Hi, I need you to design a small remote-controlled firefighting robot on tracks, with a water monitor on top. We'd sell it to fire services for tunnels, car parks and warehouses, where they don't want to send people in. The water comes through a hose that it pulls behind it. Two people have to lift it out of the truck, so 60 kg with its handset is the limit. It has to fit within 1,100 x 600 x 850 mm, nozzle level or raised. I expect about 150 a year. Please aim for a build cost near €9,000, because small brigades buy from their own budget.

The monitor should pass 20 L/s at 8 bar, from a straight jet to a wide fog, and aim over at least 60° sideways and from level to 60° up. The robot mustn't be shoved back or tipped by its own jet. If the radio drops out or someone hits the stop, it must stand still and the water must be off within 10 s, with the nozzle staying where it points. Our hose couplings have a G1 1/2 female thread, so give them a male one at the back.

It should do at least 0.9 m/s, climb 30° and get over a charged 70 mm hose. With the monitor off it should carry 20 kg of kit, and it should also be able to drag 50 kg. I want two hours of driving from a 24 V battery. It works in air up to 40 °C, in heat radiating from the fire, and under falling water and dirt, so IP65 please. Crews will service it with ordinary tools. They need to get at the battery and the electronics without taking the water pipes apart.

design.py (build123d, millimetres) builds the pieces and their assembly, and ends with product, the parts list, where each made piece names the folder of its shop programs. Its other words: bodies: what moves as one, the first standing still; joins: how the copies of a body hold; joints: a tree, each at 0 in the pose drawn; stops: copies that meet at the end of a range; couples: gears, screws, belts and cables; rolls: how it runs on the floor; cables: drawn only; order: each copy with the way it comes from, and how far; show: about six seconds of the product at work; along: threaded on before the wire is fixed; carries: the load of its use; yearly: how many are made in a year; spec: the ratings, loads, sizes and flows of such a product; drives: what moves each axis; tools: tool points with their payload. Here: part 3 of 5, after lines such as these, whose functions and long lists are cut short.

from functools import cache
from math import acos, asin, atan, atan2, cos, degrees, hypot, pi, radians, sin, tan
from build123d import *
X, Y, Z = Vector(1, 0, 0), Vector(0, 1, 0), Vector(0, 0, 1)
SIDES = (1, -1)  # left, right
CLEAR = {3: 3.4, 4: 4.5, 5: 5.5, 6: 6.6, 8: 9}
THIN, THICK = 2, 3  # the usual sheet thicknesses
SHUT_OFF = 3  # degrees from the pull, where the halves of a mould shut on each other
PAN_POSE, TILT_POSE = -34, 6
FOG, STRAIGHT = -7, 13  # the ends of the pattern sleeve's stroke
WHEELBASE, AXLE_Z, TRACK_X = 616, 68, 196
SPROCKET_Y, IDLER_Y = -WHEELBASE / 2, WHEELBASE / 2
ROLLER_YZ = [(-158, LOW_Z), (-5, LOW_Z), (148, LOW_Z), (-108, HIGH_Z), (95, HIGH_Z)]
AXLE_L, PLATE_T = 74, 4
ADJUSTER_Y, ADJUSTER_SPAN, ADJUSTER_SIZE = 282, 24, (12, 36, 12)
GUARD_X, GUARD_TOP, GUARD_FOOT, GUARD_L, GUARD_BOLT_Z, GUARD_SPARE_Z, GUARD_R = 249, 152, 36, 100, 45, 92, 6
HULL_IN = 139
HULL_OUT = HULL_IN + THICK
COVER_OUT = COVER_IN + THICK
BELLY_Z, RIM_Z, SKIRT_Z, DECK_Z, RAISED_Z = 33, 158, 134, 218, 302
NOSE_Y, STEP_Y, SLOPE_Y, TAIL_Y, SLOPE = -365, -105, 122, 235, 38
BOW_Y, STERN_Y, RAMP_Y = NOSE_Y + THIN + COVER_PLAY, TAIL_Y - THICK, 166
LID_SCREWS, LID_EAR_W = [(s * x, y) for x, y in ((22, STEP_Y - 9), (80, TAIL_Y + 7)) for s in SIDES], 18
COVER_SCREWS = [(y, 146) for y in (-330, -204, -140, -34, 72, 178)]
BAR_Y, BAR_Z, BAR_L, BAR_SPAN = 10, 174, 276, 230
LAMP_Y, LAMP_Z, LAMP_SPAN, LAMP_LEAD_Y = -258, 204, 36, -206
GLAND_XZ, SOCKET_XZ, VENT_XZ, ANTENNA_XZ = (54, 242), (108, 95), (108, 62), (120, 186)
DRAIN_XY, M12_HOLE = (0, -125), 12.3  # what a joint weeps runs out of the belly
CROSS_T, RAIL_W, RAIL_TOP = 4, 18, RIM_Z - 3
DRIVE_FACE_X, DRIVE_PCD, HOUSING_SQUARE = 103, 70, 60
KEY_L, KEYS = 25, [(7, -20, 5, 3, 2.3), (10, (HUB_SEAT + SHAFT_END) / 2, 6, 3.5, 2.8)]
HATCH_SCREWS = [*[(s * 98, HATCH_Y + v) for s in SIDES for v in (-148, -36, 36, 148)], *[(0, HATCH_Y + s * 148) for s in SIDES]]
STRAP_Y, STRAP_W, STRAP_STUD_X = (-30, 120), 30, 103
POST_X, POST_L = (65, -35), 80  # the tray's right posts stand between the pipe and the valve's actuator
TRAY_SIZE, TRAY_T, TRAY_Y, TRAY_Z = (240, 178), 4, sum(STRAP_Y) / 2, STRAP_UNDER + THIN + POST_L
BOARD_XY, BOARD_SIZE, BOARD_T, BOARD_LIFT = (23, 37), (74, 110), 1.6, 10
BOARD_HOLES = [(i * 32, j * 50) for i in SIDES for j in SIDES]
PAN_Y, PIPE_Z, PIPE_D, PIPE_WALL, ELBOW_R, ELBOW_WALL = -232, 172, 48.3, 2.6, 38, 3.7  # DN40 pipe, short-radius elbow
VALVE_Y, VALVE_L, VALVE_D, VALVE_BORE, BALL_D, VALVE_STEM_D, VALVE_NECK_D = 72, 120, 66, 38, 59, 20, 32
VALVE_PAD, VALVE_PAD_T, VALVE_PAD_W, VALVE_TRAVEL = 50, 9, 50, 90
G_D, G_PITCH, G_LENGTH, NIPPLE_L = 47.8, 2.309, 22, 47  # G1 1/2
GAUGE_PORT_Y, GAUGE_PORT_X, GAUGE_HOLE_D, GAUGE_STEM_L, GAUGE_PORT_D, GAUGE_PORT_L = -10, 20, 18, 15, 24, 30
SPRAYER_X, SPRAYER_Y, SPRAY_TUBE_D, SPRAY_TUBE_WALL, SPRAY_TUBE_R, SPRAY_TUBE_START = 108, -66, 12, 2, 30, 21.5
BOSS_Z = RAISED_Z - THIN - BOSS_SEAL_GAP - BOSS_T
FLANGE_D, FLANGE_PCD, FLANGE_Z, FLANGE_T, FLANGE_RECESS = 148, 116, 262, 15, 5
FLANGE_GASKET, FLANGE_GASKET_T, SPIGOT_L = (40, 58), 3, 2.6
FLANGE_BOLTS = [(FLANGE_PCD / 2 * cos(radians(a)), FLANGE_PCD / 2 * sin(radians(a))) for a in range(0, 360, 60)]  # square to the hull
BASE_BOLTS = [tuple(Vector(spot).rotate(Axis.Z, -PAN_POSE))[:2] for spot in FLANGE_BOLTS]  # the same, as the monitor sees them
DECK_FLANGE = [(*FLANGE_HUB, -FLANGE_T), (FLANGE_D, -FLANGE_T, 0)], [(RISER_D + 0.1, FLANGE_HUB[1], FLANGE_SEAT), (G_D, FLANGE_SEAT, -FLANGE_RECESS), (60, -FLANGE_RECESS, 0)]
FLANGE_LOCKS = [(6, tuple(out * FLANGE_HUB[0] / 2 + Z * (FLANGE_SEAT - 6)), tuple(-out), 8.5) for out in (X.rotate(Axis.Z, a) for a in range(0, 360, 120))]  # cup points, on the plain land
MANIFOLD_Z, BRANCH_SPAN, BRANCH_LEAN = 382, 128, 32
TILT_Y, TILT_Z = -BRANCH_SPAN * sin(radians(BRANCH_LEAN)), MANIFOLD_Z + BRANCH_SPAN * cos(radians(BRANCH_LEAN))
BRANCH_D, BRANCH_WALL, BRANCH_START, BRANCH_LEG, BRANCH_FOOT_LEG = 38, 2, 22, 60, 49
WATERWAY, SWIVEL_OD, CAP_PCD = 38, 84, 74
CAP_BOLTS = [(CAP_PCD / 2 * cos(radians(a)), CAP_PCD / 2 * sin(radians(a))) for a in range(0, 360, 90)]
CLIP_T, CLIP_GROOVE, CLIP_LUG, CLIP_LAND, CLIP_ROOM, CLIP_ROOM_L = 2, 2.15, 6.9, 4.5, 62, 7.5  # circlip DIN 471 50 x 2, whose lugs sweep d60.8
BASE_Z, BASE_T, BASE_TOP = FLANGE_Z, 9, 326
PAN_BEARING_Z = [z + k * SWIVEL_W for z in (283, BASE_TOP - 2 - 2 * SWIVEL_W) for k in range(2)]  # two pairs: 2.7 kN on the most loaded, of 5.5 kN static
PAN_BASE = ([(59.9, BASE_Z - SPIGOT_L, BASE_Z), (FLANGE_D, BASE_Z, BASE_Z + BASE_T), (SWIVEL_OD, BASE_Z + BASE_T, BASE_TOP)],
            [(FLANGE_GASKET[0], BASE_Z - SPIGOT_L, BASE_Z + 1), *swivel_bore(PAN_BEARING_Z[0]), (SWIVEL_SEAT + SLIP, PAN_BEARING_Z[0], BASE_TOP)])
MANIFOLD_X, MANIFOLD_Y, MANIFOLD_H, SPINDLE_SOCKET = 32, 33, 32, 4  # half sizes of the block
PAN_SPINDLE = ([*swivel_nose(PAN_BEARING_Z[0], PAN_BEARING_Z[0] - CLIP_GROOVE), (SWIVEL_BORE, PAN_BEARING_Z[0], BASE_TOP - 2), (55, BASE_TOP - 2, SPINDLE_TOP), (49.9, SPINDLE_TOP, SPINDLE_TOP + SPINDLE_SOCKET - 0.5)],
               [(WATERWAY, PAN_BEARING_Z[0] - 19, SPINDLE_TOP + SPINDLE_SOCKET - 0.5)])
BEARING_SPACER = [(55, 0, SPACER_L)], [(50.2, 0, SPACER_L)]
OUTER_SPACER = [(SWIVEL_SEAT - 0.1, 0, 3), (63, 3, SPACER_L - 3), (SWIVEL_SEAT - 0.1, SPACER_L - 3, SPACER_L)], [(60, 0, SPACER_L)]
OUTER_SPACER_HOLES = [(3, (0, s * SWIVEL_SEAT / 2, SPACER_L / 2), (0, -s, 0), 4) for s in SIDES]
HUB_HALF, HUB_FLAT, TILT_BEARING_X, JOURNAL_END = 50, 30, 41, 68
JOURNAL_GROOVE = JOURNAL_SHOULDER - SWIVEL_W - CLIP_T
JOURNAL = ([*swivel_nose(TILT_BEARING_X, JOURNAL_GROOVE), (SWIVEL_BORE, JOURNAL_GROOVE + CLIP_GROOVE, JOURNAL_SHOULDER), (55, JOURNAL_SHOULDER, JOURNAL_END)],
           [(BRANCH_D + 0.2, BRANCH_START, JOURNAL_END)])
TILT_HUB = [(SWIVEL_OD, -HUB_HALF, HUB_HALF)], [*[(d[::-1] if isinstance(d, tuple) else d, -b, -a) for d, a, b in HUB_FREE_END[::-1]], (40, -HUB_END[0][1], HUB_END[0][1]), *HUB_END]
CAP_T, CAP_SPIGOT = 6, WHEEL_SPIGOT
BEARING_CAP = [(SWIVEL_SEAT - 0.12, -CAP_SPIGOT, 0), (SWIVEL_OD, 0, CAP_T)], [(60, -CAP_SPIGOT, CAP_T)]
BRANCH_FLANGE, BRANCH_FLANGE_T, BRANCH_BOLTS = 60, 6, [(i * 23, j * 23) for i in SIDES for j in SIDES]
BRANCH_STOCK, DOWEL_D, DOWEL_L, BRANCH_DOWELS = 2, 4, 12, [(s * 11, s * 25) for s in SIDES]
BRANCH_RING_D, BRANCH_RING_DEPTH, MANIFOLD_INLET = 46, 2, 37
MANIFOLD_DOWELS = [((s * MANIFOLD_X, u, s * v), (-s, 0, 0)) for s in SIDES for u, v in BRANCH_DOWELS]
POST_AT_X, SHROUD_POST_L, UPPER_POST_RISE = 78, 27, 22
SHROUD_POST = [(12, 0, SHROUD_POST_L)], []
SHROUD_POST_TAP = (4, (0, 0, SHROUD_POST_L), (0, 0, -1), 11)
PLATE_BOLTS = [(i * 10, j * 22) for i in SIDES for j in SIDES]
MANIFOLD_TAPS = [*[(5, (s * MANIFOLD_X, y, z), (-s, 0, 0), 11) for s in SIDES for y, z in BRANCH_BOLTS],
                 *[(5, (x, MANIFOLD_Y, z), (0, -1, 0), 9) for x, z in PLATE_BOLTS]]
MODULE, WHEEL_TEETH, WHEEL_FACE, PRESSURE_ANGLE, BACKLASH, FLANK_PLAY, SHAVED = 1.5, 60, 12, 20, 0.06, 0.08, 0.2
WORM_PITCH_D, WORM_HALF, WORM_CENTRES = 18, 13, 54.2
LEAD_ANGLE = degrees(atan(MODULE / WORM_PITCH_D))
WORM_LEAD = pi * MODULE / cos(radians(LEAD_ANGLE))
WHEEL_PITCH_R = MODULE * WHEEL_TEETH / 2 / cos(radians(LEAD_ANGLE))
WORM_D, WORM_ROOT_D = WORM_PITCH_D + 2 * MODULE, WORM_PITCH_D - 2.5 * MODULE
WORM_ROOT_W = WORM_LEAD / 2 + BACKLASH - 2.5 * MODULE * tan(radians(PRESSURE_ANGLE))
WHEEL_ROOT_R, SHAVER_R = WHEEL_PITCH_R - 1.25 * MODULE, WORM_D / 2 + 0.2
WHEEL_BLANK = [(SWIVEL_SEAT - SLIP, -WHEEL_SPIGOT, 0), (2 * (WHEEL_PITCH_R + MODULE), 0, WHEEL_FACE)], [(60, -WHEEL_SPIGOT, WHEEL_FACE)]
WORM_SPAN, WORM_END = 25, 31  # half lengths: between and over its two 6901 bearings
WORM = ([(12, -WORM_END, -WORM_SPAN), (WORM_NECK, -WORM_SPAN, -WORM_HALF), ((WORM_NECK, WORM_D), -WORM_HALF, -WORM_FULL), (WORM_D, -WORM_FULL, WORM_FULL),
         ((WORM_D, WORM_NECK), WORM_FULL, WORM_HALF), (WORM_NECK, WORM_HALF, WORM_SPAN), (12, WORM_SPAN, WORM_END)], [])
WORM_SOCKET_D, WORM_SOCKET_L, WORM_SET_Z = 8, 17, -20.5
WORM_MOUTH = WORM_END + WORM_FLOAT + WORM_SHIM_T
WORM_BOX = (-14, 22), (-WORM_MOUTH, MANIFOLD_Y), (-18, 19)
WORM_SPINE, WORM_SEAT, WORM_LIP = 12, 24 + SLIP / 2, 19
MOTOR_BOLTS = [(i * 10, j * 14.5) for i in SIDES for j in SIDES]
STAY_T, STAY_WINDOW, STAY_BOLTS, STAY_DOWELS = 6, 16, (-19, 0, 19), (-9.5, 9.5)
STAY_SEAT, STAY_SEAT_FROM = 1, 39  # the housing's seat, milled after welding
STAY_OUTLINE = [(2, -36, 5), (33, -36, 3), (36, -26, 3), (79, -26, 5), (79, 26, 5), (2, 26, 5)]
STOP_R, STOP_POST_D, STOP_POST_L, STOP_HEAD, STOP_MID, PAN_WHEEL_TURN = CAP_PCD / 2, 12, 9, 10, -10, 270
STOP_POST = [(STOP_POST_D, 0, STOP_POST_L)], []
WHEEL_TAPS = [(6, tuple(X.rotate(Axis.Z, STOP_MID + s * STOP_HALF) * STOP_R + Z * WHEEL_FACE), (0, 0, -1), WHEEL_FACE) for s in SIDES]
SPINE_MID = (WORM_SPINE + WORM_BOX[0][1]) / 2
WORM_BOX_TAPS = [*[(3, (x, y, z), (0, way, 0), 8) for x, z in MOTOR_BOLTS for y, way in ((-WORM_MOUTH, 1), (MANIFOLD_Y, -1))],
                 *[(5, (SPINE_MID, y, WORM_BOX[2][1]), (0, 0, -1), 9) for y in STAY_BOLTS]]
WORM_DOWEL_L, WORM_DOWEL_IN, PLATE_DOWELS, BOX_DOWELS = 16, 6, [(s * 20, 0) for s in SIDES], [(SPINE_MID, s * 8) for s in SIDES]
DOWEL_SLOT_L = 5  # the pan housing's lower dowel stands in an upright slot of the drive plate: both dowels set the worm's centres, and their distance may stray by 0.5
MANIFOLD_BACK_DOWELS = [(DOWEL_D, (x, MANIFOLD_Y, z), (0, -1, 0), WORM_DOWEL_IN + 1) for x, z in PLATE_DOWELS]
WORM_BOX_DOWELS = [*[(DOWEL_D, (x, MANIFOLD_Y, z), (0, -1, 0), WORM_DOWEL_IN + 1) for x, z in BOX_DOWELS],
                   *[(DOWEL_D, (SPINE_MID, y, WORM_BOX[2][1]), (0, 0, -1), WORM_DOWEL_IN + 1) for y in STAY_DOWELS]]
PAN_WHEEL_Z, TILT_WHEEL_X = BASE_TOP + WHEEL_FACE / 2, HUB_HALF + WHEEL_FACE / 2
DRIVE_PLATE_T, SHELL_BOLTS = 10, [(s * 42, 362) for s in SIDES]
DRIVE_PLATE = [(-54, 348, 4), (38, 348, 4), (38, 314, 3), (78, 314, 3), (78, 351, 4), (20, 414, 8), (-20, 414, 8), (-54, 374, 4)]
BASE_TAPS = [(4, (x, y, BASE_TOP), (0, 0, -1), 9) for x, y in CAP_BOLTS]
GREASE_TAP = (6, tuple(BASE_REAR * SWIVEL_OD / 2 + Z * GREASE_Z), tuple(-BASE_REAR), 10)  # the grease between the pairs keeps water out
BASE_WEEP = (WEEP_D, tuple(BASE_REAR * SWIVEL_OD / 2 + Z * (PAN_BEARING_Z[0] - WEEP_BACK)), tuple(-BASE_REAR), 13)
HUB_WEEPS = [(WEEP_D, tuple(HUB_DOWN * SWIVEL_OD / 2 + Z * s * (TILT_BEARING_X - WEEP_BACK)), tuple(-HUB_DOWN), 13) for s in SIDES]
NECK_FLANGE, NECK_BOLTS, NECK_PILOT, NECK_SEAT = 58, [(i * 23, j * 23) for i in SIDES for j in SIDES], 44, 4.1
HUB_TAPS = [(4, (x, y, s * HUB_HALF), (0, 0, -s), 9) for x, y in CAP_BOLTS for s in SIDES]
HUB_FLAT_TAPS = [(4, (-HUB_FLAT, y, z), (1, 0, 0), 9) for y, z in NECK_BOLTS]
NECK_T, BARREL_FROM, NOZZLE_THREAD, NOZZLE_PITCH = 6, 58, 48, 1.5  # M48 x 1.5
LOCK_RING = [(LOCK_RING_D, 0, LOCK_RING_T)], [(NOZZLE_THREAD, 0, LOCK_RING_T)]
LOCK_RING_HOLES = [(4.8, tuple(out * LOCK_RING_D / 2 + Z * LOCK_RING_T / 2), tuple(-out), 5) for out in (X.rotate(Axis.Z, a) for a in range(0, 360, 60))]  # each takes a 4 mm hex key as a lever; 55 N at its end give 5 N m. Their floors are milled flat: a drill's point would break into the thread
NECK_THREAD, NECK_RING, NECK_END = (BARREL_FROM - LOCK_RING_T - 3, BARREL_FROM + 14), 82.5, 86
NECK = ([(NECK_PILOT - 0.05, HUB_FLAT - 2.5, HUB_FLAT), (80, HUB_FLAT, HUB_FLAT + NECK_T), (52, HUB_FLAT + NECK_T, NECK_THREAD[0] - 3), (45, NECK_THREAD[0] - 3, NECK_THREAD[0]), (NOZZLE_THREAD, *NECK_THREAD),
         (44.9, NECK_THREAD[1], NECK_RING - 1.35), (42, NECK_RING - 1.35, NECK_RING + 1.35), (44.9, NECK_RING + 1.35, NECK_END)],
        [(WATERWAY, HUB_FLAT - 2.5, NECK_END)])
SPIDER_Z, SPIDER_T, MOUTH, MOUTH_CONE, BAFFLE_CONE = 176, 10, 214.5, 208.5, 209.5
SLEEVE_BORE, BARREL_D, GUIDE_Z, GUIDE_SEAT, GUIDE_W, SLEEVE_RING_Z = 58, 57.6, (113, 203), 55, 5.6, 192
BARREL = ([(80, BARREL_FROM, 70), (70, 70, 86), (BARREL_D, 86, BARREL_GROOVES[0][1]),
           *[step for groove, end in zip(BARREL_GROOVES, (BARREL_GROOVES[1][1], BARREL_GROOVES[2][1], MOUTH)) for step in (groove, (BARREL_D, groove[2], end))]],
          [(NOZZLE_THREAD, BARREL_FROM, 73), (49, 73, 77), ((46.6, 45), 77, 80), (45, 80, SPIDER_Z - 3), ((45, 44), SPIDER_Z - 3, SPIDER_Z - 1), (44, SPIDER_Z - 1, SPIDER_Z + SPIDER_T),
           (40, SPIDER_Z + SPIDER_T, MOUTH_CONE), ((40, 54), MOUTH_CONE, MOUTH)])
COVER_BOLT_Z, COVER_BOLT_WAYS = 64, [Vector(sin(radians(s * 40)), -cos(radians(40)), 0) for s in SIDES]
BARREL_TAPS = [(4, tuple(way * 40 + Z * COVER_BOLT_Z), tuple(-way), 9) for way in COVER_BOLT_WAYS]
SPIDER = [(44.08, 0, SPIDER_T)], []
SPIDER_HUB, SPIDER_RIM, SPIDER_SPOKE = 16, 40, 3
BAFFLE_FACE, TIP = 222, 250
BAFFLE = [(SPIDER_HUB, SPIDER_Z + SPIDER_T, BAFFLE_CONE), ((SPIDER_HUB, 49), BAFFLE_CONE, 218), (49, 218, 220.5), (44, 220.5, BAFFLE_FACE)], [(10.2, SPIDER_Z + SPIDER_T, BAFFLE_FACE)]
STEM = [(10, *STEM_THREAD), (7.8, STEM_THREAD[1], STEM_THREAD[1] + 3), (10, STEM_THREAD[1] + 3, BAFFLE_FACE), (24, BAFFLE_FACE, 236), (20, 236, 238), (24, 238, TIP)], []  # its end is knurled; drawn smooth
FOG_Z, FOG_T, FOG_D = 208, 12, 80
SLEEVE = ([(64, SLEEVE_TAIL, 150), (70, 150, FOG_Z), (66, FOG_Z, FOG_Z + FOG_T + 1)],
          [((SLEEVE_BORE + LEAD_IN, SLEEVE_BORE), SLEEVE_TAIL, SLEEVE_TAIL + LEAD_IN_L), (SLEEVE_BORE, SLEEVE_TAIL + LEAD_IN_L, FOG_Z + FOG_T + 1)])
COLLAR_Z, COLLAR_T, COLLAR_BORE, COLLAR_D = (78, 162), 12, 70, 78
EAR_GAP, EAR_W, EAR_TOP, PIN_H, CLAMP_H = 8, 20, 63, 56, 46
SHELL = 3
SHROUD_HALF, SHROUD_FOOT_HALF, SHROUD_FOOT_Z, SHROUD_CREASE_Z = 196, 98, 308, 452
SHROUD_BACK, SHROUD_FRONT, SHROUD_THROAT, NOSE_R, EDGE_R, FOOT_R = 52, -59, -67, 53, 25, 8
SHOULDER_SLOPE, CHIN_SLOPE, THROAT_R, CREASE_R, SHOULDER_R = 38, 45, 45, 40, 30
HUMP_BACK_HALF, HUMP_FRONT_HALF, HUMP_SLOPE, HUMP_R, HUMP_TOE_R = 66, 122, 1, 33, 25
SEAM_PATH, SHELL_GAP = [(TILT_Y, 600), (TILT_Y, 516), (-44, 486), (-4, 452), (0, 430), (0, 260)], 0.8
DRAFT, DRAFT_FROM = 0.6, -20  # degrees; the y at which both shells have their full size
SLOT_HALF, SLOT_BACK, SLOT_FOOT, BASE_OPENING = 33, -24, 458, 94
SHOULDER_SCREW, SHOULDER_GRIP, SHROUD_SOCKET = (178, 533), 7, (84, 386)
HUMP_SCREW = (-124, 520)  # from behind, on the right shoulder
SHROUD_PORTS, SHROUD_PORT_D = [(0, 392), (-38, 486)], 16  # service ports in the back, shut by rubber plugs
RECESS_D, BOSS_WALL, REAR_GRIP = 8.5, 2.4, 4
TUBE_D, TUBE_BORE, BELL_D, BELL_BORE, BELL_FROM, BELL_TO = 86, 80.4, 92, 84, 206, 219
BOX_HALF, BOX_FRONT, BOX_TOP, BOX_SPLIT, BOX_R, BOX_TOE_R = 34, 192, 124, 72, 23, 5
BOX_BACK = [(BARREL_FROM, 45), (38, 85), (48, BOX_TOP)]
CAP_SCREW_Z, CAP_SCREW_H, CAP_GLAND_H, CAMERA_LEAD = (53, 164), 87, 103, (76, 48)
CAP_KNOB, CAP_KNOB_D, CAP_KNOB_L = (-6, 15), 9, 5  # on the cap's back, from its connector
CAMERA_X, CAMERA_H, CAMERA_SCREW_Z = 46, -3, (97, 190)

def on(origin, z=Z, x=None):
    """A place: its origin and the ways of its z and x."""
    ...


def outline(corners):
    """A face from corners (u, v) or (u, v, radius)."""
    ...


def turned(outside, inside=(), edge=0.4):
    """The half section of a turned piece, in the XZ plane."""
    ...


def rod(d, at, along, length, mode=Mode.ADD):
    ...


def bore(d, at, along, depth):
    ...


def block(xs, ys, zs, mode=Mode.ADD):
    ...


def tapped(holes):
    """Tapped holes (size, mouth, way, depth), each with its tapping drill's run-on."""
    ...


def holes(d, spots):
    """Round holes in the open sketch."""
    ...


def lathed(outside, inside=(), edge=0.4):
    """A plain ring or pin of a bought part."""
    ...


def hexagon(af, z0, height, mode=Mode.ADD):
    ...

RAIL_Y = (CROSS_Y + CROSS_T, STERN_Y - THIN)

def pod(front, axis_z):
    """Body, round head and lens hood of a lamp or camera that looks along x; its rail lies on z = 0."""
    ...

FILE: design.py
def make_deck_flange():
    with BuildPart() as flange:
        revolve(turned(*DECK_FLANGE), Axis.Z)
        for x, y in FLANGE_BOLTS:
            bore(CLEAR[8], (x, y, 0), -Z, FLANGE_T)
        tapped(FLANGE_LOCKS)
    return flange.part


def make_flange_gasket():
    with BuildPart() as gasket:
        with BuildSketch():
            Circle(FLANGE_GASKET[1] / 2)
            Circle(FLANGE_GASKET[0] / 2, mode=Mode.SUBTRACT)
        extrude(amount=FLANGE_GASKET_T)
    return gasket.part


def make_hose_coupling():
    """Barcelona coupling with three claws on a G1 1/2 socket; its own flat seal meets the nipple's end."""
    with BuildPart() as coupling:
        revolve(turned([(62, 0, 28), (56, 28, 40), ((56, 84), 40, 62), (94, 62, 90)], [(G_D, 0, G_LENGTH - 2), (40, G_LENGTH - 2, 42), ((40, 68), 42, 64), (68, 64, 90)], 1), Axis.Z)
        claw = Plane.XZ * outline([(44, 72), (62, 76, 4), (62, 116, 5), (46, 116, 2), (46, 106), (52, 106), (52, 90), (44, 90)])
        extrude([Rot(0, 0, a) * claw for a in (90, 210, 330)], 9, both=True)
    return coupling.part


# ================================================================ waterway
def make_pan_base():
    with BuildPart() as base:
        revolve(turned(*PAN_BASE), Axis.Z)
        for x, y in BASE_BOLTS:
            bore(CLEAR[8], (x, y, BASE_Z), Z, BASE_T)
        tapped(BASE_TAPS)
        bore(*BASE_WEEP)
        bore(*GREASE_TAP)
    return base.part


def make_pan_spindle():
    with BuildPart() as spindle:
        revolve(turned(*PAN_SPINDLE), Axis.Z)
    return spindle.part


def make_bearing_spacer():
    with BuildPart() as spacer:
        revolve(turned(*BEARING_SPACER), Axis.Z)
    return spacer.part


def make_outer_spacer():
    with BuildPart() as spacer:
        revolve(turned(*OUTER_SPACER), Axis.Z)
        for hole in OUTER_SPACER_HOLES:
            bore(*hole)
    return spacer.part


def make_manifold():
    with BuildPart() as manifold:
        Box(2 * MANIFOLD_X, 2 * MANIFOLD_Y, 2 * MANIFOLD_H)
        bore(WATERWAY, (-MANIFOLD_X, 0, 0), X, 2 * MANIFOLD_X)
        for s in SIDES:
            bore(BRANCH_RING_D, (s * MANIFOLD_X, 0, 0), X * -s, BRANCH_RING_DEPTH)
        bore(MANIFOLD_INLET, (0, 0, -MANIFOLD_H), Z, MANIFOLD_H)
        bore(50, (0, 0, -MANIFOLD_H), Z, SPINDLE_SOCKET)
        tapped(MANIFOLD_TAPS)
        for at, along in MANIFOLD_DOWELS:
            bore(DOWEL_D, at, along, DOWEL_L / 2 + 1)
        for hole in MANIFOLD_BACK_DOWELS:
            bore(*hole)
    return manifold.part


def make_branch():
    with BuildPart() as branch:
        with BuildLine() as way:
            Line((BRANCH_LEG - BRANCH_FOOT_LEG, 0), (BRANCH_LEG, 0))
            ThreePointArc((BRANCH_LEG, 0), (BRANCH_LEG + BRANCH_SPAN / 2, BRANCH_SPAN / 2), (BRANCH_LEG, BRANCH_SPAN))
            Line((BRANCH_LEG, BRANCH_SPAN), (0, BRANCH_SPAN))
        with BuildSketch(Plane.YZ.offset(BRANCH_LEG - BRANCH_FOOT_LEG)):
            Circle(BRANCH_D / 2)
            Circle(BRANCH_D / 2 - BRANCH_WALL, mode=Mode.SUBTRACT)
        sweep(path=way.line)
    return branch.part


def make_branch_flange():
    with BuildPart() as flange:
        with BuildSketch():
            RectangleRounded(BRANCH_FLANGE, BRANCH_FLANGE, 5)
            holes(BRANCH_D + 0.3, [(0, 0)])
            holes(CLEAR[5], BRANCH_BOLTS)
            holes(DOWEL_D, BRANCH_DOWELS)
        extrude(amount=BRANCH_FLANGE_T)
    return flange.part


def make_tilt_journal():
    with BuildPart() as journal:
        revolve(turned(*JOURNAL), Axis.Z)
    return journal.part


def make_shroud_post():
    with BuildPart() as post:
        revolve(turned(*SHROUD_POST), Axis.Z)
        tapped([SHROUD_POST_TAP])
    return post.part


def make_stop_post():
    with BuildPart() as post:
        revolve(turned(*STOP_POST), Axis.Z)
    return post.part


def make_tilt_hub():
    """z along the tilt axis; the outlet looks to -x."""
    with BuildPart() as hub:
        revolve(turned(*TILT_HUB), Axis.Z)
        block((-HUB_FLAT, -SWIVEL_OD), (-SWIVEL_OD, SWIVEL_OD), (-NECK_FLANGE / 2 - 1, NECK_FLANGE / 2 + 1), Mode.SUBTRACT)
        bore(WATERWAY, (-HUB_FLAT, 0, 0), X, HUB_FLAT)
        bore(NECK_PILOT, (-HUB_FLAT, 0, 0), X, NECK_SEAT)
        tapped(HUB_TAPS + HUB_FLAT_TAPS)
        for weep in HUB_WEEPS:
            bore(*weep)
    return hub.part


def make_bearing_cap():
    with BuildPart() as cap:
        revolve(turned(*BEARING_CAP), Axis.Z)
        for x, y in CAP_BOLTS:
            bore(CLEAR[4], (x, y, 0), Z, CAP_T)
    return cap.part

# ================================================================ worm drives
def flank_point(u, z, side, play):
    """The point of the wheel's flank that the worm, thicker by play, cuts at u from its own axis in the plane z from the wheel's middle. There it is a rack, which cuts where its normal meets the pitch point."""
    r, lean, climb = hypot(u, z), tan(radians(PRESSURE_ANGLE)), WORM_LEAD / 2 / pi
    y = climb * atan2(z, u) + side * ((WORM_LEAD - WORM_ROOT_W) / 2 + play - (r - WORM_ROOT_D / 2) * lean)
    slope = climb * z / r ** 2 + side * lean * u / r
    along = (WHEEL_PITCH_R - WORM_CENTRES + u) / slope
    return Vector(WORM_CENTRES - u, along, z).rotate(Axis.Z, degrees((y - along) / WHEEL_PITCH_R))


def wheel_gap(z, play, root):
    """The section of the gap on +x, from the radius root to beyond the rim."""
    flanks = []
    for side in SIDES:
        deep, shallow = WORM_CENTRES - root, WORM_CENTRES - WHEEL_PITCH_R - 1.25 * MODULE
        for _ in range(8):
            deep += hypot(*tuple(flank_point(deep, z, side, play))[:2]) - root
        flanks.append([flank_point(u, z, side, play) for u in (deep, (deep + shallow) / 2, shallow)])
    up, down = flanks[0], flanks[1][::-1]
    return Wire([Edge.make_three_point_arc(*up), Edge.make_line(up[2], down[0]), Edge.make_three_point_arc(*down), Edge.make_line(down[2], up[0])])


@cache
def make_worm_wheel():
    twist, reach = degrees(tan(radians(LEAD_ANGLE)) / WHEEL_PITCH_R), WHEEL_FACE / 2 + 0.3
    hobbed = Solid.make_loft([Pos(0, 0, z) * Rot(0, 0, z * twist) * wheel_gap(0, FLANK_PLAY - SHAVED, WHEEL_ROOT_R) for z in (-reach, 0, reach)])
    shaved = Solid.make_loft([wheel_gap(z, FLANK_PLAY, WORM_CENTRES - (SHAVER_R ** 2 - z ** 2) ** 0.5) for z in range(-5, 6)])
    gap = Pos(0, 0, WHEEL_FACE / 2) * (hobbed + shaved)
    with BuildPart() as wheel:
        revolve(Rot(0, 0, 180 / WHEEL_TEETH) * turned(*WHEEL_BLANK), Axis.Z)
        add([Rot(0, 0, k * 360 / WHEEL_TEETH) * gap for k in range(WHEEL_TEETH)], mode=Mode.SUBTRACT)
        for x, y in CAP_BOLTS:
            bore(CLEAR[4], (x, y, 0), Z, WHEEL_FACE)
        for hole in WHEEL_TAPS:
            bore(*hole)
    return wheel.part


@cache
def make_worm():
    root, rim = WORM_ROOT_D / 2, WORM_D / 2 + 0.2
    flare = (rim - root) * tan(radians(PRESSURE_ANGLE))
    groove = Plane.XZ * outline([(root, -WORM_ROOT_W / 2), (rim, -WORM_ROOT_W / 2 - flare), (rim, WORM_ROOT_W / 2 + flare), (root, WORM_ROOT_W / 2)])
    turn = Solid.sweep(groove, Wire([Edge.make_helix(WORM_LEAD, WORM_LEAD, WORM_PITCH_D / 2)]), is_frenet=True)
    with BuildPart() as worm:
        revolve(Rot(0, 0, 45) * turned(*WORM), Axis.Z)
        for k in range(-4, 4):
            add(Pos(0, 0, k * WORM_LEAD) * turn, mode=Mode.SUBTRACT)
        bore(WORM_SOCKET_D, (0, 0, -WORM_END), Z, WORM_SOCKET_L)
        bore(4, (0, 0, WORM_SET_Z), Y, 8)
    return worm.part


def make_worm_housing():
    """y along the worm; the wheel lies toward -x."""
    with BuildPart() as housing:
        block(*WORM_BOX)
        block((WORM_BOX[0][0], WORM_SPINE), (-WORM_SPAN, WORM_SPAN), WORM_BOX[2], Mode.SUBTRACT)
        bore(WORM_SEAT, (0, -WORM_MOUTH, 0), Y, WORM_MOUTH + WORM_END)
        bore(WORM_LIP, (0, 0, 0), Y, MANIFOLD_Y)
        for size, at, along, depth in WORM_BOX_TAPS[:2 * len(MOTOR_BOLTS)]:
            bore(size, at, along, depth)
        tapped(WORM_BOX_TAPS[2 * len(MOTOR_BOLTS):])
        for hole in WORM_BOX_DOWELS:
            bore(*hole)
    return housing.part


MOTOR_BACK, MOTOR_END, MOTOR_SEAT, ANGLE_SENSOR_L = -14, 98, -15, 12
# Each gearmotor has a keyed M12 socket on its sensor, for a right-angle plug.
MOTOR_SOCKET, SOCKET_L, PLUG_ELBOW, PLUG_LEG = (-14.5, MOTOR_END + ANGLE_SENSOR_L / 2 - 1, MOTOR_BACK - 4), 7, 17, 20


def make_monitor_gearmotor():
    with BuildPart() as unit:
        with BuildSketch():
            with Locations((0, 11)):
                RectangleRounded(36, 58, 5)
        extrude(amount=-20)
        rod(28, (0, 38, MOTOR_BACK), Y, MOTOR_END - 38)
        rod(24, (0, MOTOR_END, MOTOR_BACK), Y, ANGLE_SENSOR_L)
        rod(13, MOTOR_SOCKET, X, -MOTOR_SOCKET[0])
        rod(12, MOTOR_SOCKET, -X, SOCKET_L)
        bore(WORM_LIP, (0, 0, 0), -Z, 1)
        bore(WORM_SOCKET_D + 0.1, (0, 0, 0), -Z, 12)
        for x, y in MOTOR_BOLTS:
            bore(CLEAR[3], (x, y, 0), -Z, 20)
            bore(6, (x, y, MOTOR_SEAT), -Z, 5)
    return unit.part


def make_motor_plug():
    """It goes on along -z, and its lead leaves along x."""
    with BuildPart() as plug:
        rod(15, (0, 0, 0), Z, 10)
        rod(11, (0, 0, 0), Z, PLUG_ELBOW)
        with Locations((0, 0, PLUG_ELBOW)):
            Sphere(6.5)
        rod(10, (0, 0, PLUG_ELBOW), X, PLUG_LEG)
        bore(12, (0, 0, 0), Z, SOCKET_L + 1)
    return plug.part


def make_gearmotor_shaft():
    with BuildPart() as shaft:
        rod(WORM_SOCKET_D - 0.02, (0, 0, -11.9), Z, 26.9)
        block((-4, 4), (3, 4), (3, 15), Mode.SUBTRACT)
    return shaft.part


DRIVE_PLATE_TAPS = [(4, spot) for spot in SHELL_BOLTS]
PAN_HOUSING_BOLTS = [(WORM_CENTRES + x, PAN_WHEEL_Z + z) for x, z in MOTOR_BOLTS]
DRIVE_PLATE_DOWELS = [*[(x, MANIFOLD_Z + z) for x, z in PLATE_DOWELS], *[(WORM_CENTRES + x, PAN_WHEEL_Z + z) for x, z in BOX_DOWELS]]
TILT_HOUSING_BOLTS, TILT_HOUSING_DOWELS = ([(WORM_CENTRES + SPINE_MID, v) for v in row] for row in (STAY_BOLTS, STAY_DOWELS))


def make_drive_plate():
    with BuildPart() as plate:
        with BuildSketch():
            add(outline(DRIVE_PLATE))
            holes(CLEAR[5], [(x, MANIFOLD_Z + z) for x, z in PLATE_BOLTS])
            holes(CLEAR[3], PAN_HOUSING_BOLTS)
            holes(DOWEL_D, DRIVE_PLATE_DOWELS[:-1])
            with Locations(DRIVE_PLATE_DOWELS[-1]):
                SlotOverall(DOWEL_SLOT_L, DOWEL_D, rotation=90, mode=Mode.SUBTRACT)
            for size, spot in DRIVE_PLATE_TAPS:
                holes(size, [spot])
        extrude(amount=DRIVE_PLATE_T)
    return plate.part


def make_worm_stay():
    """Welded to the left branch beside its journal, so that the tilt worm keeps its distance when the branch bends under the jet; milled, drilled and reamed from the journal after welding."""
    with BuildPart() as stay:
        with BuildSketch():
            add(outline(STAY_OUTLINE))
            holes(BRANCH_D + 0.1, [(0, 0)])
            holes(STAY_WINDOW, [CAP_BOLTS[0]])
            holes(CLEAR[5], TILT_HOUSING_BOLTS)
            holes(DOWEL_D, TILT_HOUSING_DOWELS)
        extrude(amount=STAY_T)
        block((STAY_SEAT_FROM, 2 * WORM_CENTRES), (-WORM_CENTRES, WORM_CENTRES), (0, STAY_SEAT), Mode.SUBTRACT)
    return stay.part


# ================================================================ nozzle
def make_neck():
    with BuildPart() as neck:
        revolve(turned(*NECK), Axis.Z)
        with BuildSketch():
            Rectangle(NECK_FLANGE, NECK_FLANGE)
            holes(CLEAR[4], NECK_BOLTS)
        extrude(amount=NECK_END, mode=Mode.INTERSECT)
    return neck.part


def make_barrel():
    with BuildPart() as barrel:
        revolve(turned(*BARREL), Axis.Z)
        tapped(BARREL_TAPS)
    return barrel.part


def make_barrel_lock_ring():
    with BuildPart() as lock:
        revolve(Rot(0, 0, 30) * turned(*LOCK_RING), Axis.Z)
        for hole in LOCK_RING_HOLES:
            bore(*hole)
    return lock.part


def spider_windows():
    with BuildSketch() as windows:
        Circle(SPIDER_RIM / 2)
        Circle(SPIDER_HUB / 2, mode=Mode.SUBTRACT)
        with PolarLocations(SPIDER_RIM / 4 + 2, 3):
            Rectangle(SPIDER_RIM / 2, SPIDER_SPOKE, mode=Mode.SUBTRACT)
        fillet(windows.vertices(), 3.5)
    return windows.sketch


def make_spider():
    windows = spider_windows()
    with BuildPart() as spider:
        revolve(turned(*SPIDER), Axis.Z)
        extrude(windows, SPIDER_T, dir=Z, mode=Mode.SUBTRACT)
        bore(10, (0, 0, 0), Z, SPIDER_T)
    return spider.part


def make_baffle():
    with BuildPart() as baffle:
        revolve(turned(*BAFFLE), Axis.Z)
    return baffle.part


def make_stem():
    with BuildPart() as stem:
        revolve(turned(*STEM), Axis.Z)
    return stem.part


def make_pattern_sleeve():
    with BuildPart() as sleeve:
        revolve(turned(*SLEEVE), Axis.Z)
    return sleeve.part


def make_guide_ring():
    with BuildPart() as guide:
        with BuildSketch():
            Circle(SLEEVE_BORE / 2 - 0.03)
            Circle(GUIDE_SEAT / 2, mode=Mode.SUBTRACT)
            Rectangle(SLEEVE_BORE, 2, align=(Align.MIN, Align.CENTER), mode=Mode.SUBTRACT)
        extrude(amount=GUIDE_W / 2, both=True)
    return guide.part


def make_fog_ring():
    with BuildPart() as fog:
        with BuildSketch():
            Circle(FOG_D / 2)
            Circle(SLEEVE[0][-1][0] / 2, mode=Mode.SUBTRACT)
        extrude(amount=FOG_T)
    return fog.part


def collar_outline():
    with BuildSketch() as collar:
        Circle(COLLAR_D / 2)
        Rectangle(EAR_W, EAR_TOP, align=(Align.CENTER, Align.MIN))
        fillet(collar.vertices().filter_by_position(Axis.Y, 30, 45), 5)
    return collar.sketch


def make_collar():
    face = collar_outline()
    with BuildPart() as collar:
        extrude(face, COLLAR_T / 2, both=True)
        bore(COLLAR_BORE, (0, 0, -COLLAR_T / 2), Z, COLLAR_T)
        block((-EAR_GAP / 2, EAR_GAP / 2), (0, EAR_TOP), (-COLLAR_T, COLLAR_T), Mode.SUBTRACT)
        bore(5.1, (-EAR_W / 2, PIN_H, 0), X, EAR_W)
        bore(CLEAR[4], (0, CLAMP_H, 0), X, EAR_W)
        bore(4, (0, CLAMP_H, 0), -X, EAR_W)
    return collar.part


def eye(z):
    rod(12, (-3.5, PIN_H, z), X, 7)
    bore(5.1, (-3.5, PIN_H, z), X, 7)


ACTUATOR_BACK, ACTUATOR_FRONT, ACTUATOR_TOP = 64, 148, 108
ACTUATOR_SOCKET, ACTUATOR_PLUG_L = (6, 86, ACTUATOR_FRONT), 16  # keyed M8


def make_actuator():
    with BuildPart() as actuator:
        extrude(Pos(0, 0, ACTUATOR_BACK) * outline([(-17, 72, 3), (17, 72, 3), (17, ACTUATOR_TOP, 16), (-17, ACTUATOR_TOP, 16)]), ACTUATOR_FRONT - ACTUATOR_BACK)
        block((-11, 11), (PIN_H - 10, 73), (COLLAR_Z[0] + 9, ACTUATOR_FRONT))
        block((-3.5, 3.5), (PIN_H - 4, PIN_H + 4), (COLLAR_Z[0], COLLAR_Z[0] + 9))
        bore(10.1, (0, PIN_H, ACTUATOR_FRONT), -Z, 42.1 - FOG)
        eye(COLLAR_Z[0])
        rod(8, ACTUATOR_SOCKET, Z, SOCKET_L)
    return actuator.part


def make_actuator_plug():
    with BuildPart() as plug:
        rod(10, (0, 0, 0), Z, ACTUATOR_PLUG_L)
        bore(8, (0, 0, 0), Z, SOCKET_L + 1)
    return plug.part


def make_actuator_rod():
    with BuildPart() as push:
        rod(10, (0, PIN_H, ACTUATOR_FRONT - 42), Z, 48)
        block((-3.5, 3.5), (PIN_H - 3.5, PIN_H + 3.5), (ACTUATOR_FRONT, COLLAR_Z[1]))
        eye(COLLAR_Z[1])
    return push.part


CAMERA_FRONT, CAMERA_AXIS = 187, 21


def make_nozzle_camera():
    with BuildPart() as camera:
        with BuildSketch():
            with Locations((sum(CAMERA_SCREW_Z) / 2, 0)):
                RectangleRounded(CAMERA_SCREW_Z[1] - CAMERA_SCREW_Z[0] + 13, 19, 5)
            holes(CLEAR[4], [(z, 0) for z in CAMERA_SCREW_Z])
        extrude(amount=4)
        pod(CAMERA_FRONT - 3, CAMERA_AXIS)
    return camera.part


# ================================================================ shroud and nozzle cover
def mirrored(half):
    return outline(half + [(-x, *rest) for x, *rest in half[::-1]])


def shoulder_scoop(wall):
    """What the left shoulder lacks beside the hump: a prism along the crease between the two."""
    slope, splay = radians(SHOULDER_SLOPE), atan2(HUMP_FRONT_HALF - HUMP_BACK_HALF, SHROUD_BACK - TILT_Y)
    up, out = Vector(0, sin(slope), cos(slope)), Vector(cos(splay), sin(splay), 0)
    crown = Vector(0, TILT_Y, TILT_Z) + up * (NOSE_R - wall)
    crease = crown + X * (HUMP_FRONT_HALF - (crown.Y - TILT_Y) * tan(splay) - wall / cos(splay))
    section = Plane(crease, x_dir=up.cross(up.cross(out)).normalized() * -1, z_dir=out.cross(up))
    side = section.to_local_coords(crease + section.z_dir.cross(out).normalized() * 200)
    return Solid.extrude(section.offset(-300) * outline([(0, 0, HUMP_TOE_R + wall), (300, 0), (300, side.Y), (side.X, side.Y)]), section.z_dir * 600)


@cache
def shroud_body(way, wall):
    """The outside of the shroud, or what lies a wall inside it, with the draft of the front (-1) or the rear (1) shell."""
    r, back, foot, lean = NOSE_R - wall, SHROUD_BACK - wall, SHROUD_FOOT_Z + wall, way * tan(radians(DRAFT))
    crown = (TILT_Y + r * sin(radians(HUMP_SLOPE)), TILT_Z + r * cos(radians(HUMP_SLOPE)))
    chin = (TILT_Y - r * sin(radians(CHIN_SLOPE)), TILT_Z - r * cos(radians(CHIN_SLOPE)))
    throat = (SHROUD_THROAT + wall, chin[1] - (SHROUD_THROAT + wall - chin[0]) * tan(radians(CHIN_SLOPE)))
    heel, toe = (back, foot + back * lean), (SHROUD_FRONT + wall, foot + (SHROUD_FRONT + wall) * lean)
    flank, inset = atan2(SHROUD_HALF - SHROUD_FOOT_HALF, SHROUD_CREASE_Z - SHROUD_FOOT_Z), wall - 120 * tan(radians(DRAFT))
    front_view = mirrored([(SHROUD_FOOT_HALF - inset / cos(flank) - 20 * tan(flank), SHROUD_FOOT_Z - 20),
                           (SHROUD_HALF - inset, SHROUD_CREASE_Z + inset * tan(flank / 2), CREASE_R - inset), (SHROUD_HALF - inset, TILT_Z + 80)])
    scoop = shoulder_scoop(wall)
    with BuildPart() as body:
        with BuildSketch(Plane.YZ):
            with BuildLine():
                FilletPolyline(crown, (back, crown[1] - (back - crown[0]) * tan(radians(HUMP_SLOPE))), heel, radius=HUMP_R - wall)
                Line(heel, toe)
                FilletPolyline(toe, throat, chin, radius=THROAT_R + wall)
                ThreePointArc(chin, (TILT_Y - r, TILT_Z), crown)
            make_face()
        extrude(amount=SHROUD_HALF + 10, both=True)
        if way > 0:
            add([scoop, scoop.mirror(Plane.YZ)], mode=Mode.SUBTRACT)
            fillet([e for e in body.edges() if abs(e.center().X) > SHROUD_HALF - 40 and e.bounding_box().size.X > 20 and e.center().Y > crown[0] + 1 and e.center().Z > foot + 9], SHOULDER_R - wall)
        extrude(Plane.XZ.offset(120 * way - DRAFT_FROM) * front_view, 240, dir=Y * way, taper=DRAFT, mode=Mode.INTERSECT)
        sides = [f for f in body.faces() if abs(f.normal_at().X) > 0.8 and abs(f.normal_at().Y) < 0.05 and abs(f.center().X) > SHROUD_FOOT_HALF]
        rims = [e for f in sides for e in f.edges()]
        fillet([e for e in rims if rims.count(e) == 1 and e.center().Z > foot + 3], EDGE_R - wall)
        fillet(body.faces().filter_by(GeomType.PLANE).sort_by(Axis.Z)[0].edges(), FOOT_R - wall)
    return body.part


def shroud_half(way, gap=SHELL_GAP):
    """All that lies before (-1) or behind (1) the seam."""
    seam = [(y + way * gap / 2, z, 12 if 0 < k < len(SEAM_PATH) - 1 else 0) for k, (y, z) in enumerate(SEAM_PATH)]
    return Solid.extrude(Plane.YZ.offset(-250) * outline([*seam, (way * 200, SEAM_PATH[-1][1]), (way * 200, SEAM_PATH[0][1])]), X * 500)


def shroud_openings():
    """The nozzle's slot, widest at the seam, and the opening for the pan base."""
    slot = mirrored([(SLOT_HALF - 1, TILT_Y - 70), (SLOT_HALF, TILT_Y), (SLOT_HALF - (SLOT_BACK - TILT_Y) * tan(radians(SHUT_OFF)), SLOT_BACK, 10)])
    return [Solid.extrude(Pos(0, 0, SLOT_FOOT) * slot, Z * 130), Solid.make_cylinder(BASE_OPENING / 2, 50, Plane.XY.offset(SHROUD_FOOT_Z - 40))]


def drafted(d, at, along, length, draft=1):
    """A boss or core pin that widens along its way."""
    place = Plane(at, z_dir=along)
    return Solid.make_cone(d / 2, d / 2 + length * tan(radians(draft)), length, place) if draft else Solid.make_cylinder(d / 2, length, place)


POST_RISE = Vector(0, -cos(radians(UPPER_POST_RISE)), sin(radians(UPPER_POST_RISE)))
# Each post on the branches: its foot, its way, and how thick the shell is under the screw's head.
SHROUD_POSTS = [(Vector(s * POST_AT_X, y, z) + way * BRANCH_D / 2, way, grip) for s in SIDES for y, z, way, grip in ((0, MANIFOLD_Z, -Y, 13), (TILT_Y, TILT_Z, POST_RISE, SHELL))]
SHOULDER_JOINTS = [Vector(s * SHOULDER_SCREW[0], TILT_Y, SHOULDER_SCREW[1]) for s in SIDES]
HUMP_JOINT = Vector(HUMP_SCREW[0], TILT_Y, HUMP_SCREW[1])
DIMPLE = UPPER_POST_RISE + 2  # half angle of the dimples whose screws stand slanted to the pull


def screw_seats(way):
    """For each screw that enters a shell from outside: the face that the shell bears on, the way out, the grip and the recess's half angle."""
    if way > 0:
        return [*[(Vector(x, MANIFOLD_Y + DRIVE_PLATE_T, z), Y, REAR_GRIP, 1) for x, z in SHELL_BOLTS], (HUMP_JOINT, Y, SHOULDER_GRIP, 1)]
    return [*[(foot + out * SHROUD_POST_L, out, grip, DIMPLE if out.Z else 1) for foot, out, grip in SHROUD_POSTS], *[(at, -Y, SHOULDER_GRIP, 1) for at in SHOULDER_JOINTS]]


def recesses(way, wider=0):
    return [drafted(RECESS_D + 2 * wider, at + out * (grip - wider), out, 12 if angle != 1 else 60 if at is HUMP_JOINT else 45, angle) for at, out, grip, angle in screw_seats(way)]


def shell_half(way, more_bosses=()):
    """One shell with its screw bosses, inside the open BuildPart."""
    bosses = [*recesses(way, BOSS_WALL), *[drafted(CLEAR[4] + 2 * BOSS_WALL, at, out, grip) for at, out, grip, _ in screw_seats(way)], *more_bosses]
    add(shroud_body(way, 0))
    add(shroud_body(way, SHELL), mode=Mode.SUBTRACT)
    add(shroud_half(way), mode=Mode.INTERSECT)
    add([boss & shroud_body(way, SHELL / 2) for boss in bosses])
    add([*shroud_openings(), *recesses(way)], mode=Mode.SUBTRACT)
    for at, out, grip, _ in screw_seats(way):
        add(drafted(CLEAR[4], at + out * grip, -out, grip, 0 if out.Z else DRAFT), mode=Mode.SUBTRACT)


def make_front_shell():
    with BuildPart() as shell:
        shell_half(-1, [drafted(9, HUMP_JOINT, -Y, 50, DRAFT)])
        bore(5, HUMP_JOINT, -Y, 5)
        add(drafted(4.9, HUMP_JOINT, -Y, 50, -DRAFT) & shroud_body(-1, SHELL), mode=Mode.SUBTRACT)
    return shell.part


def make_rear_shell():
    with BuildPart() as shell:
        shell_half(1, [drafted(9, at, Y, 50, DRAFT) for at in SHOULDER_JOINTS])
        for at in SHOULDER_JOINTS:
            bore(5, at, Y, 5)
            add(drafted(4.9, at, Y, 50, -DRAFT) & shroud_body(1, SHELL), mode=Mode.SUBTRACT)
        bore(20.3, (SHROUD_SOCKET[0], SHROUD_BACK, SHROUD_SOCKET[1]), -Y, SHELL)
        for x, z in SHROUD_PORTS:
            bore(SHROUD_PORT_D, (x, SHROUD_BACK, z), -Y, SHELL)
    return shell.part


def make_shroud_plug():
    return lathed(((SHROUD_PORT_D + 2, -SHELL - 1.5, -SHELL), (SHROUD_PORT_D, -SHELL, 0), (SHROUD_PORT_D + 5, 0, 1.5)), (), 0.8)


def make_monitor_socket():
    return lathed(((20, -15, 0), (26, 0, 3), (22, 3, 24), (16, 24, 36)))


@cache
def cover_box(wall, open_back=False):
    """The hood over the actuator, or what lies a wall inside it."""
    top, lean = BOX_TOP - wall, CAP_BACK_WAY.Z / CAP_BACK_WAY.Y
    back = [(0, 0), (0, top)] if open_back else [(z + 1.1 * wall, h) for z, h in [(BARREL_FROM, 0), *BOX_BACK[:2], (BOX_BACK[2][0] - wall * lean, top)]]
    with BuildPart() as box:
        extrude(Plane.ZY * outline([*back, (BOX_FRONT - wall, top), (BOX_FRONT - wall, 0)]), BOX_HALF - wall, both=True)
        fillet([e for e in box.edges() if e.center().Y > top - 0.1 and e.center().Z > 60 or e.center().Z > BOX_FRONT - wall - 0.1 and e.center().Y > 1], BOX_R - wall)
    return box.part


def make_nozzle_cover():
    outer, inner = cover_box(0), cover_box(SHELL, True)
    tab_in, tab_out = BOX_HALF - SHELL - 8, BOX_HALF - SHELL - 0.3
    with BuildPart() as cover:
        add(outer)
        block((-50, 50), (BOX_SPLIT, 150), (0, TIP), Mode.SUBTRACT)
        revolve(Rot(0, 0, -90) * turned([(TUBE_D, BARREL_FROM, BELL_FROM - 8), ((TUBE_D, BELL_D), BELL_FROM - 8, BELL_FROM), (BELL_D, BELL_FROM, BELL_TO)]), Axis.Z)
        fillet([e for e in cover.edges() if abs(hypot(e.center().X, e.center().Y) - TUBE_D / 2) < 0.1 and e.center().Y > 20 and BARREL_FROM + 1 < e.center().Z < BOX_FRONT + 0.1], BOX_TOE_R)
        with BuildSketch(Plane.ZY.offset(-CAMERA_X)):
            with Locations((sum(CAMERA_SCREW_Z) / 2, CAMERA_H)):
                RectangleRounded(CAMERA_SCREW_Z[1] - CAMERA_SCREW_Z[0] + 16, 24, 7)
        extrude(amount=10)
        add(inner, mode=Mode.SUBTRACT)
        bore(TUBE_BORE, (0, 0, 0), Z, TIP)
        bore(BELL_BORE, (0, 0, FOG_Z + FOG - 1), Z, 30)
        for s in SIDES:
            for z in CAP_SCREW_Z:
                block((s * tab_in, s * (BOX_HALF - 1)), (BOX_SPLIT - 8, BOX_SPLIT), (z - 3, z + 6))
                block((s * tab_in, s * tab_out), (BOX_SPLIT, CAP_SCREW_H + 6), (z - 3, z + 6))
                rod(12, (s * tab_in, CAP_SCREW_H, z), X * s, tab_out - tab_in)
                bore(5, (s * tab_in, CAP_SCREW_H, z), X * s, 10)
        for z in CAMERA_SCREW_Z:
            bore(5, (CAMERA_X, CAMERA_H, z), -X, 10)
        for way in COVER_BOLT_WAYS:
            bore(CLEAR[4], way * 38 + Z * COVER_BOLT_Z, way, 10)
            bore(8.5, way * (TUBE_D / 2 - 0.3) + Z * COVER_BOLT_Z, way, 10)
        bore(10, (BOX_HALF, CAMERA_LEAD[1], CAMERA_LEAD[0]), -X, SHELL)
    return cover.part


CAP_BACK_WAY = (Vector(0, *BOX_BACK[2][::-1]) - Vector(0, *BOX_BACK[1][::-1])).normalized()
CAP_GLAND = on(Vector(0, *BOX_BACK[1][::-1]) + CAP_BACK_WAY * (CAP_GLAND_H - BOX_BACK[1][1]) / CAP_BACK_WAY.Y, CAP_BACK_WAY.cross(X), X)
CAP_BACK_T = 1.1 * SHELL * CAP_BACK_WAY.Y


ELBOW_OUT, ELBOW_LEG = 9, 13
CAP_ELBOW = CAP_GLAND * Rot(0, 0, 75)  # turned aside, so that at full tilt its lead bows beside the cap, over the shroud's roof


def make_cap_connector():
    """Right-angle connector: its thread is along -z, and its lead leaves along y."""
    with BuildPart() as connector:
        rod(16, (0, 0, 0), -Z, 8)
        hexagon(19, 0, 2.5)
        rod(12, (0, 0, 0), Z, ELBOW_OUT)
        with Locations((0, 0, ELBOW_OUT)):
            Sphere(7)
        rod(12.5, (0, 0, ELBOW_OUT), Y, ELBOW_LEG)
    return connector.part


def make_nozzle_cap():
    outer, inner = cover_box(0), cover_box(SHELL)
    with BuildPart() as cap:
        add(outer)
        with Locations(CAP_GLAND * Pos(CAP_KNOB[0], -CAP_KNOB[1])):
            Cylinder(CAP_KNOB_D / 2, 2 * CAP_KNOB_L)
        add(inner, mode=Mode.SUBTRACT)
        block((-50, 50), (-1, BOX_SPLIT), (0, TIP), Mode.SUBTRACT)
        for z in CAP_SCREW_Z:
            bore(CLEAR[4], (-BOX_HALF, CAP_SCREW_H, z), X, 2 * BOX_HALF)
        with Locations(CAP_GLAND):
            Cylinder(8.2, 12, mode=Mode.SUBTRACT)
    return cap.part


# ================================================================ where the copies stand; left (+x) before right
def beside(s, x, y, z):
    """On the side s, with z pointing outward and x to the rear."""
    return on((s * x, y, z), X * s, Y)


def upright(x, t):
    """Both places of a side plate of thickness t that is drawn in (y, z), its inner face at x."""
    return [on((x, 0, 0), X, Y), on((-x - t, 0, 0), X, Y)]


def on_stern(spot, depth=0):
    return on((spot[0], STERN_Y - depth, spot[1]), -Y if depth else Y, -X)


def at_tap(hole, grip=0):
    return on(Vector(hole[1]) - Vector(hole[2]) * grip, -Vector(hole[2]))


HERE, FLIP = Location(), Rot(180, 0, 0)
MONITOR = Location((0, PAN_Y, 0), (0, 0, PAN_POSE))
TILTED = MONITOR * Location((0, TILT_Y, TILT_Z), (-TILT_POSE, 0, 0))
HUB, JET = TILTED * on((0, 0, 0), X, Y), TILTED * on((0, 0, 0), -Y, X)
DRIVES = [beside(s, DRIVE_FACE_X, SPROCKET_Y, AXLE_Z) for s in SIDES]
BELTS = [beside(s, TRACK_X, 0, AXLE_Z) for s in SIDES]
WHEEL_SPOTS = [*[(s, y, z) for s in SIDES for y, z in ROLLER_YZ], *[(s, IDLER_Y, AXLE_Z) for s in SIDES]]
WHEELS = [beside(s, TRACK_X, y, z) for s, y, z in WHEEL_SPOTS]
ROLLERS = 2 * len(ROLLER_YZ)
ADJUSTERS = [on((s * (TRACK_X + way * AXLE_L / 2), ADJUSTER_Y, AXLE_Z), X * -s * way, Y) for s in SIDES for way in (-1, 1)]
LAMPS = [on((s * COVER_OUT, LAMP_Y, LAMP_Z), X * s, -Y) for s in SIDES]
BARS = [beside(s, COVER_OUT, BAR_Y, BAR_Z) for s in SIDES]
# Where screws enter the hull's outer face
COVER_SEATS = [beside(s, HULL_OUT, y, z) for s in SIDES for y, z in COVER_SCREWS]
LID_SEATS, HATCH_SEATS = [Pos(x, y, DECK_Z) for x, y in LID_SCREWS], [Pos(x, y, BELLY_Z) * FLIP for x, y in HATCH_SCREWS]

STUD_SPOTS = [(s * STRAP_STUD_X, y) for y in STRAP_Y for s in SIDES]
POST_SPOTS = [(x, y) for y in STRAP_Y for x in POST_X]
BOARD_SPOTS = [(BOARD_XY[0] + u, BOARD_XY[1] + v) for u, v in BOARD_HOLES]
BOARD_Z = TRAY_Z + BOARD_LIFT
STEP_GLAND = on((GLAND_XZ[0], STEP_Y, GLAND_XZ[1]), -Y, X)
JOURNALS = [MONITOR * beside(s, 0, TILT_Y, TILT_Z) for s in SIDES]
BRANCH_FEET = [MONITOR * beside(s, MANIFOLD_X, 0, MANIFOLD_Z) for s in SIDES]
BRANCH_WAY = Vector(0, TILT_Y, TILT_Z - MANIFOLD_Z).normalized()
SWIVELS = [MONITOR * Pos(0, 0, PAN_BEARING_Z[0]), *[at * Pos(0, 0, TILT_BEARING_X) for at in JOURNALS]]
WHEEL_SEATS = [MONITOR * Pos(0, 0, BASE_TOP) * Rot(0, 0, PAN_WHEEL_TURN), HUB * Pos(0, 0, HUB_HALF)]
CAP_SEAT = HUB * on((0, 0, -HUB_HALF), -Z, X)
WORM_BOXES = [MONITOR * Pos(WORM_CENTRES, 0, PAN_WHEEL_Z), MONITOR * on((TILT_WHEEL_X, TILT_Y + WORM_CENTRES, TILT_Z), X, Y)]
WORMS = [at * on((0, 0, 0), Y, X) for at in WORM_BOXES]
MOTORS = [at * on((0, -WORM_MOUTH, 0), Y, way) for at, way in zip(WORM_BOXES, (-X, X))]
MOTOR_PLUGS = [at * on(MOTOR_SOCKET, -X, way) for at, way in zip(MOTORS, (Z, Y))]
STAY = JOURNALS[0] * Pos(0, 0, TILT_WHEEL_X + WORM_BOX[2][1] - STAY_SEAT)
PLATE_BACK = MANIFOLD_Y + DRIVE_PLATE_T
CAMERA = JET * on((CAMERA_X, CAMERA_H, 0), X, Z)
SHROUD_PLUG = MONITOR * on((SHROUD_SOCKET[0], SHROUD_BACK, SHROUD_SOCKET[1]), Y)
SHOULDERS = [MONITOR * on(at, -Y) for at in SHOULDER_JOINTS]
CAP_SEATS = [JET * on((s * BOX_HALF, CAP_SCREW_H, z), X * s) for s in SIDES for z in CAP_SCREW_Z]
FOOT_T, KEY_PLACES = 2, [Pos(r - seat, 0, z) for r, z, _, seat, _ in KEYS]
CIRCLIPS = [SWIVELS[0], *[at * Pos(0, 0, JOURNAL_GROOVE + CLIP_T) for at in JOURNALS]]
SWIVEL_BEARINGS = [*CIRCLIPS, *[MONITOR * Pos(0, 0, z) for z in PAN_BEARING_Z[1:]]]
BOSSES = [Pos(s * SPRAYER_X, SPRAYER_Y, BOSS_Z) for s in SIDES]
GAUGE_PORT = on((-GAUGE_PORT_X, GAUGE_PORT_Y, PIPE_Z), -X, Z)
VALVE = on((0, VALVE_Y, PIPE_Z), -X, Z)
VALVE_DRIVE = VALVE * Pos(0, 0, VALVE_PAD)
DECK_PAD, HUMP_SEAT = Pos(0, PAN_Y, 0), MONITOR * on(HUMP_JOINT, Y)
DRAIN = Pos(*DRAIN_XY, BELLY_Z) * FLIP
GUARD_SPOTS = [(s, z) for s in SIDES for z in (AXLE_Z, GUARD_BOLT_Z)]


def behind_plate(spots, out=0):
    return [MONITOR * on((x, PLATE_BACK + out, z), Y) for x, z in spots]


AT = {
    "Hull pan": [HERE], "Hull side": upright(HULL_IN, THICK), "Cross member": [HERE],
    "Rim rail": [Pos(s * (HULL_IN - RAIL_W / 2), sum(RAIL_Y) / 2, RAIL_TOP - THICK) for s in SIDES],
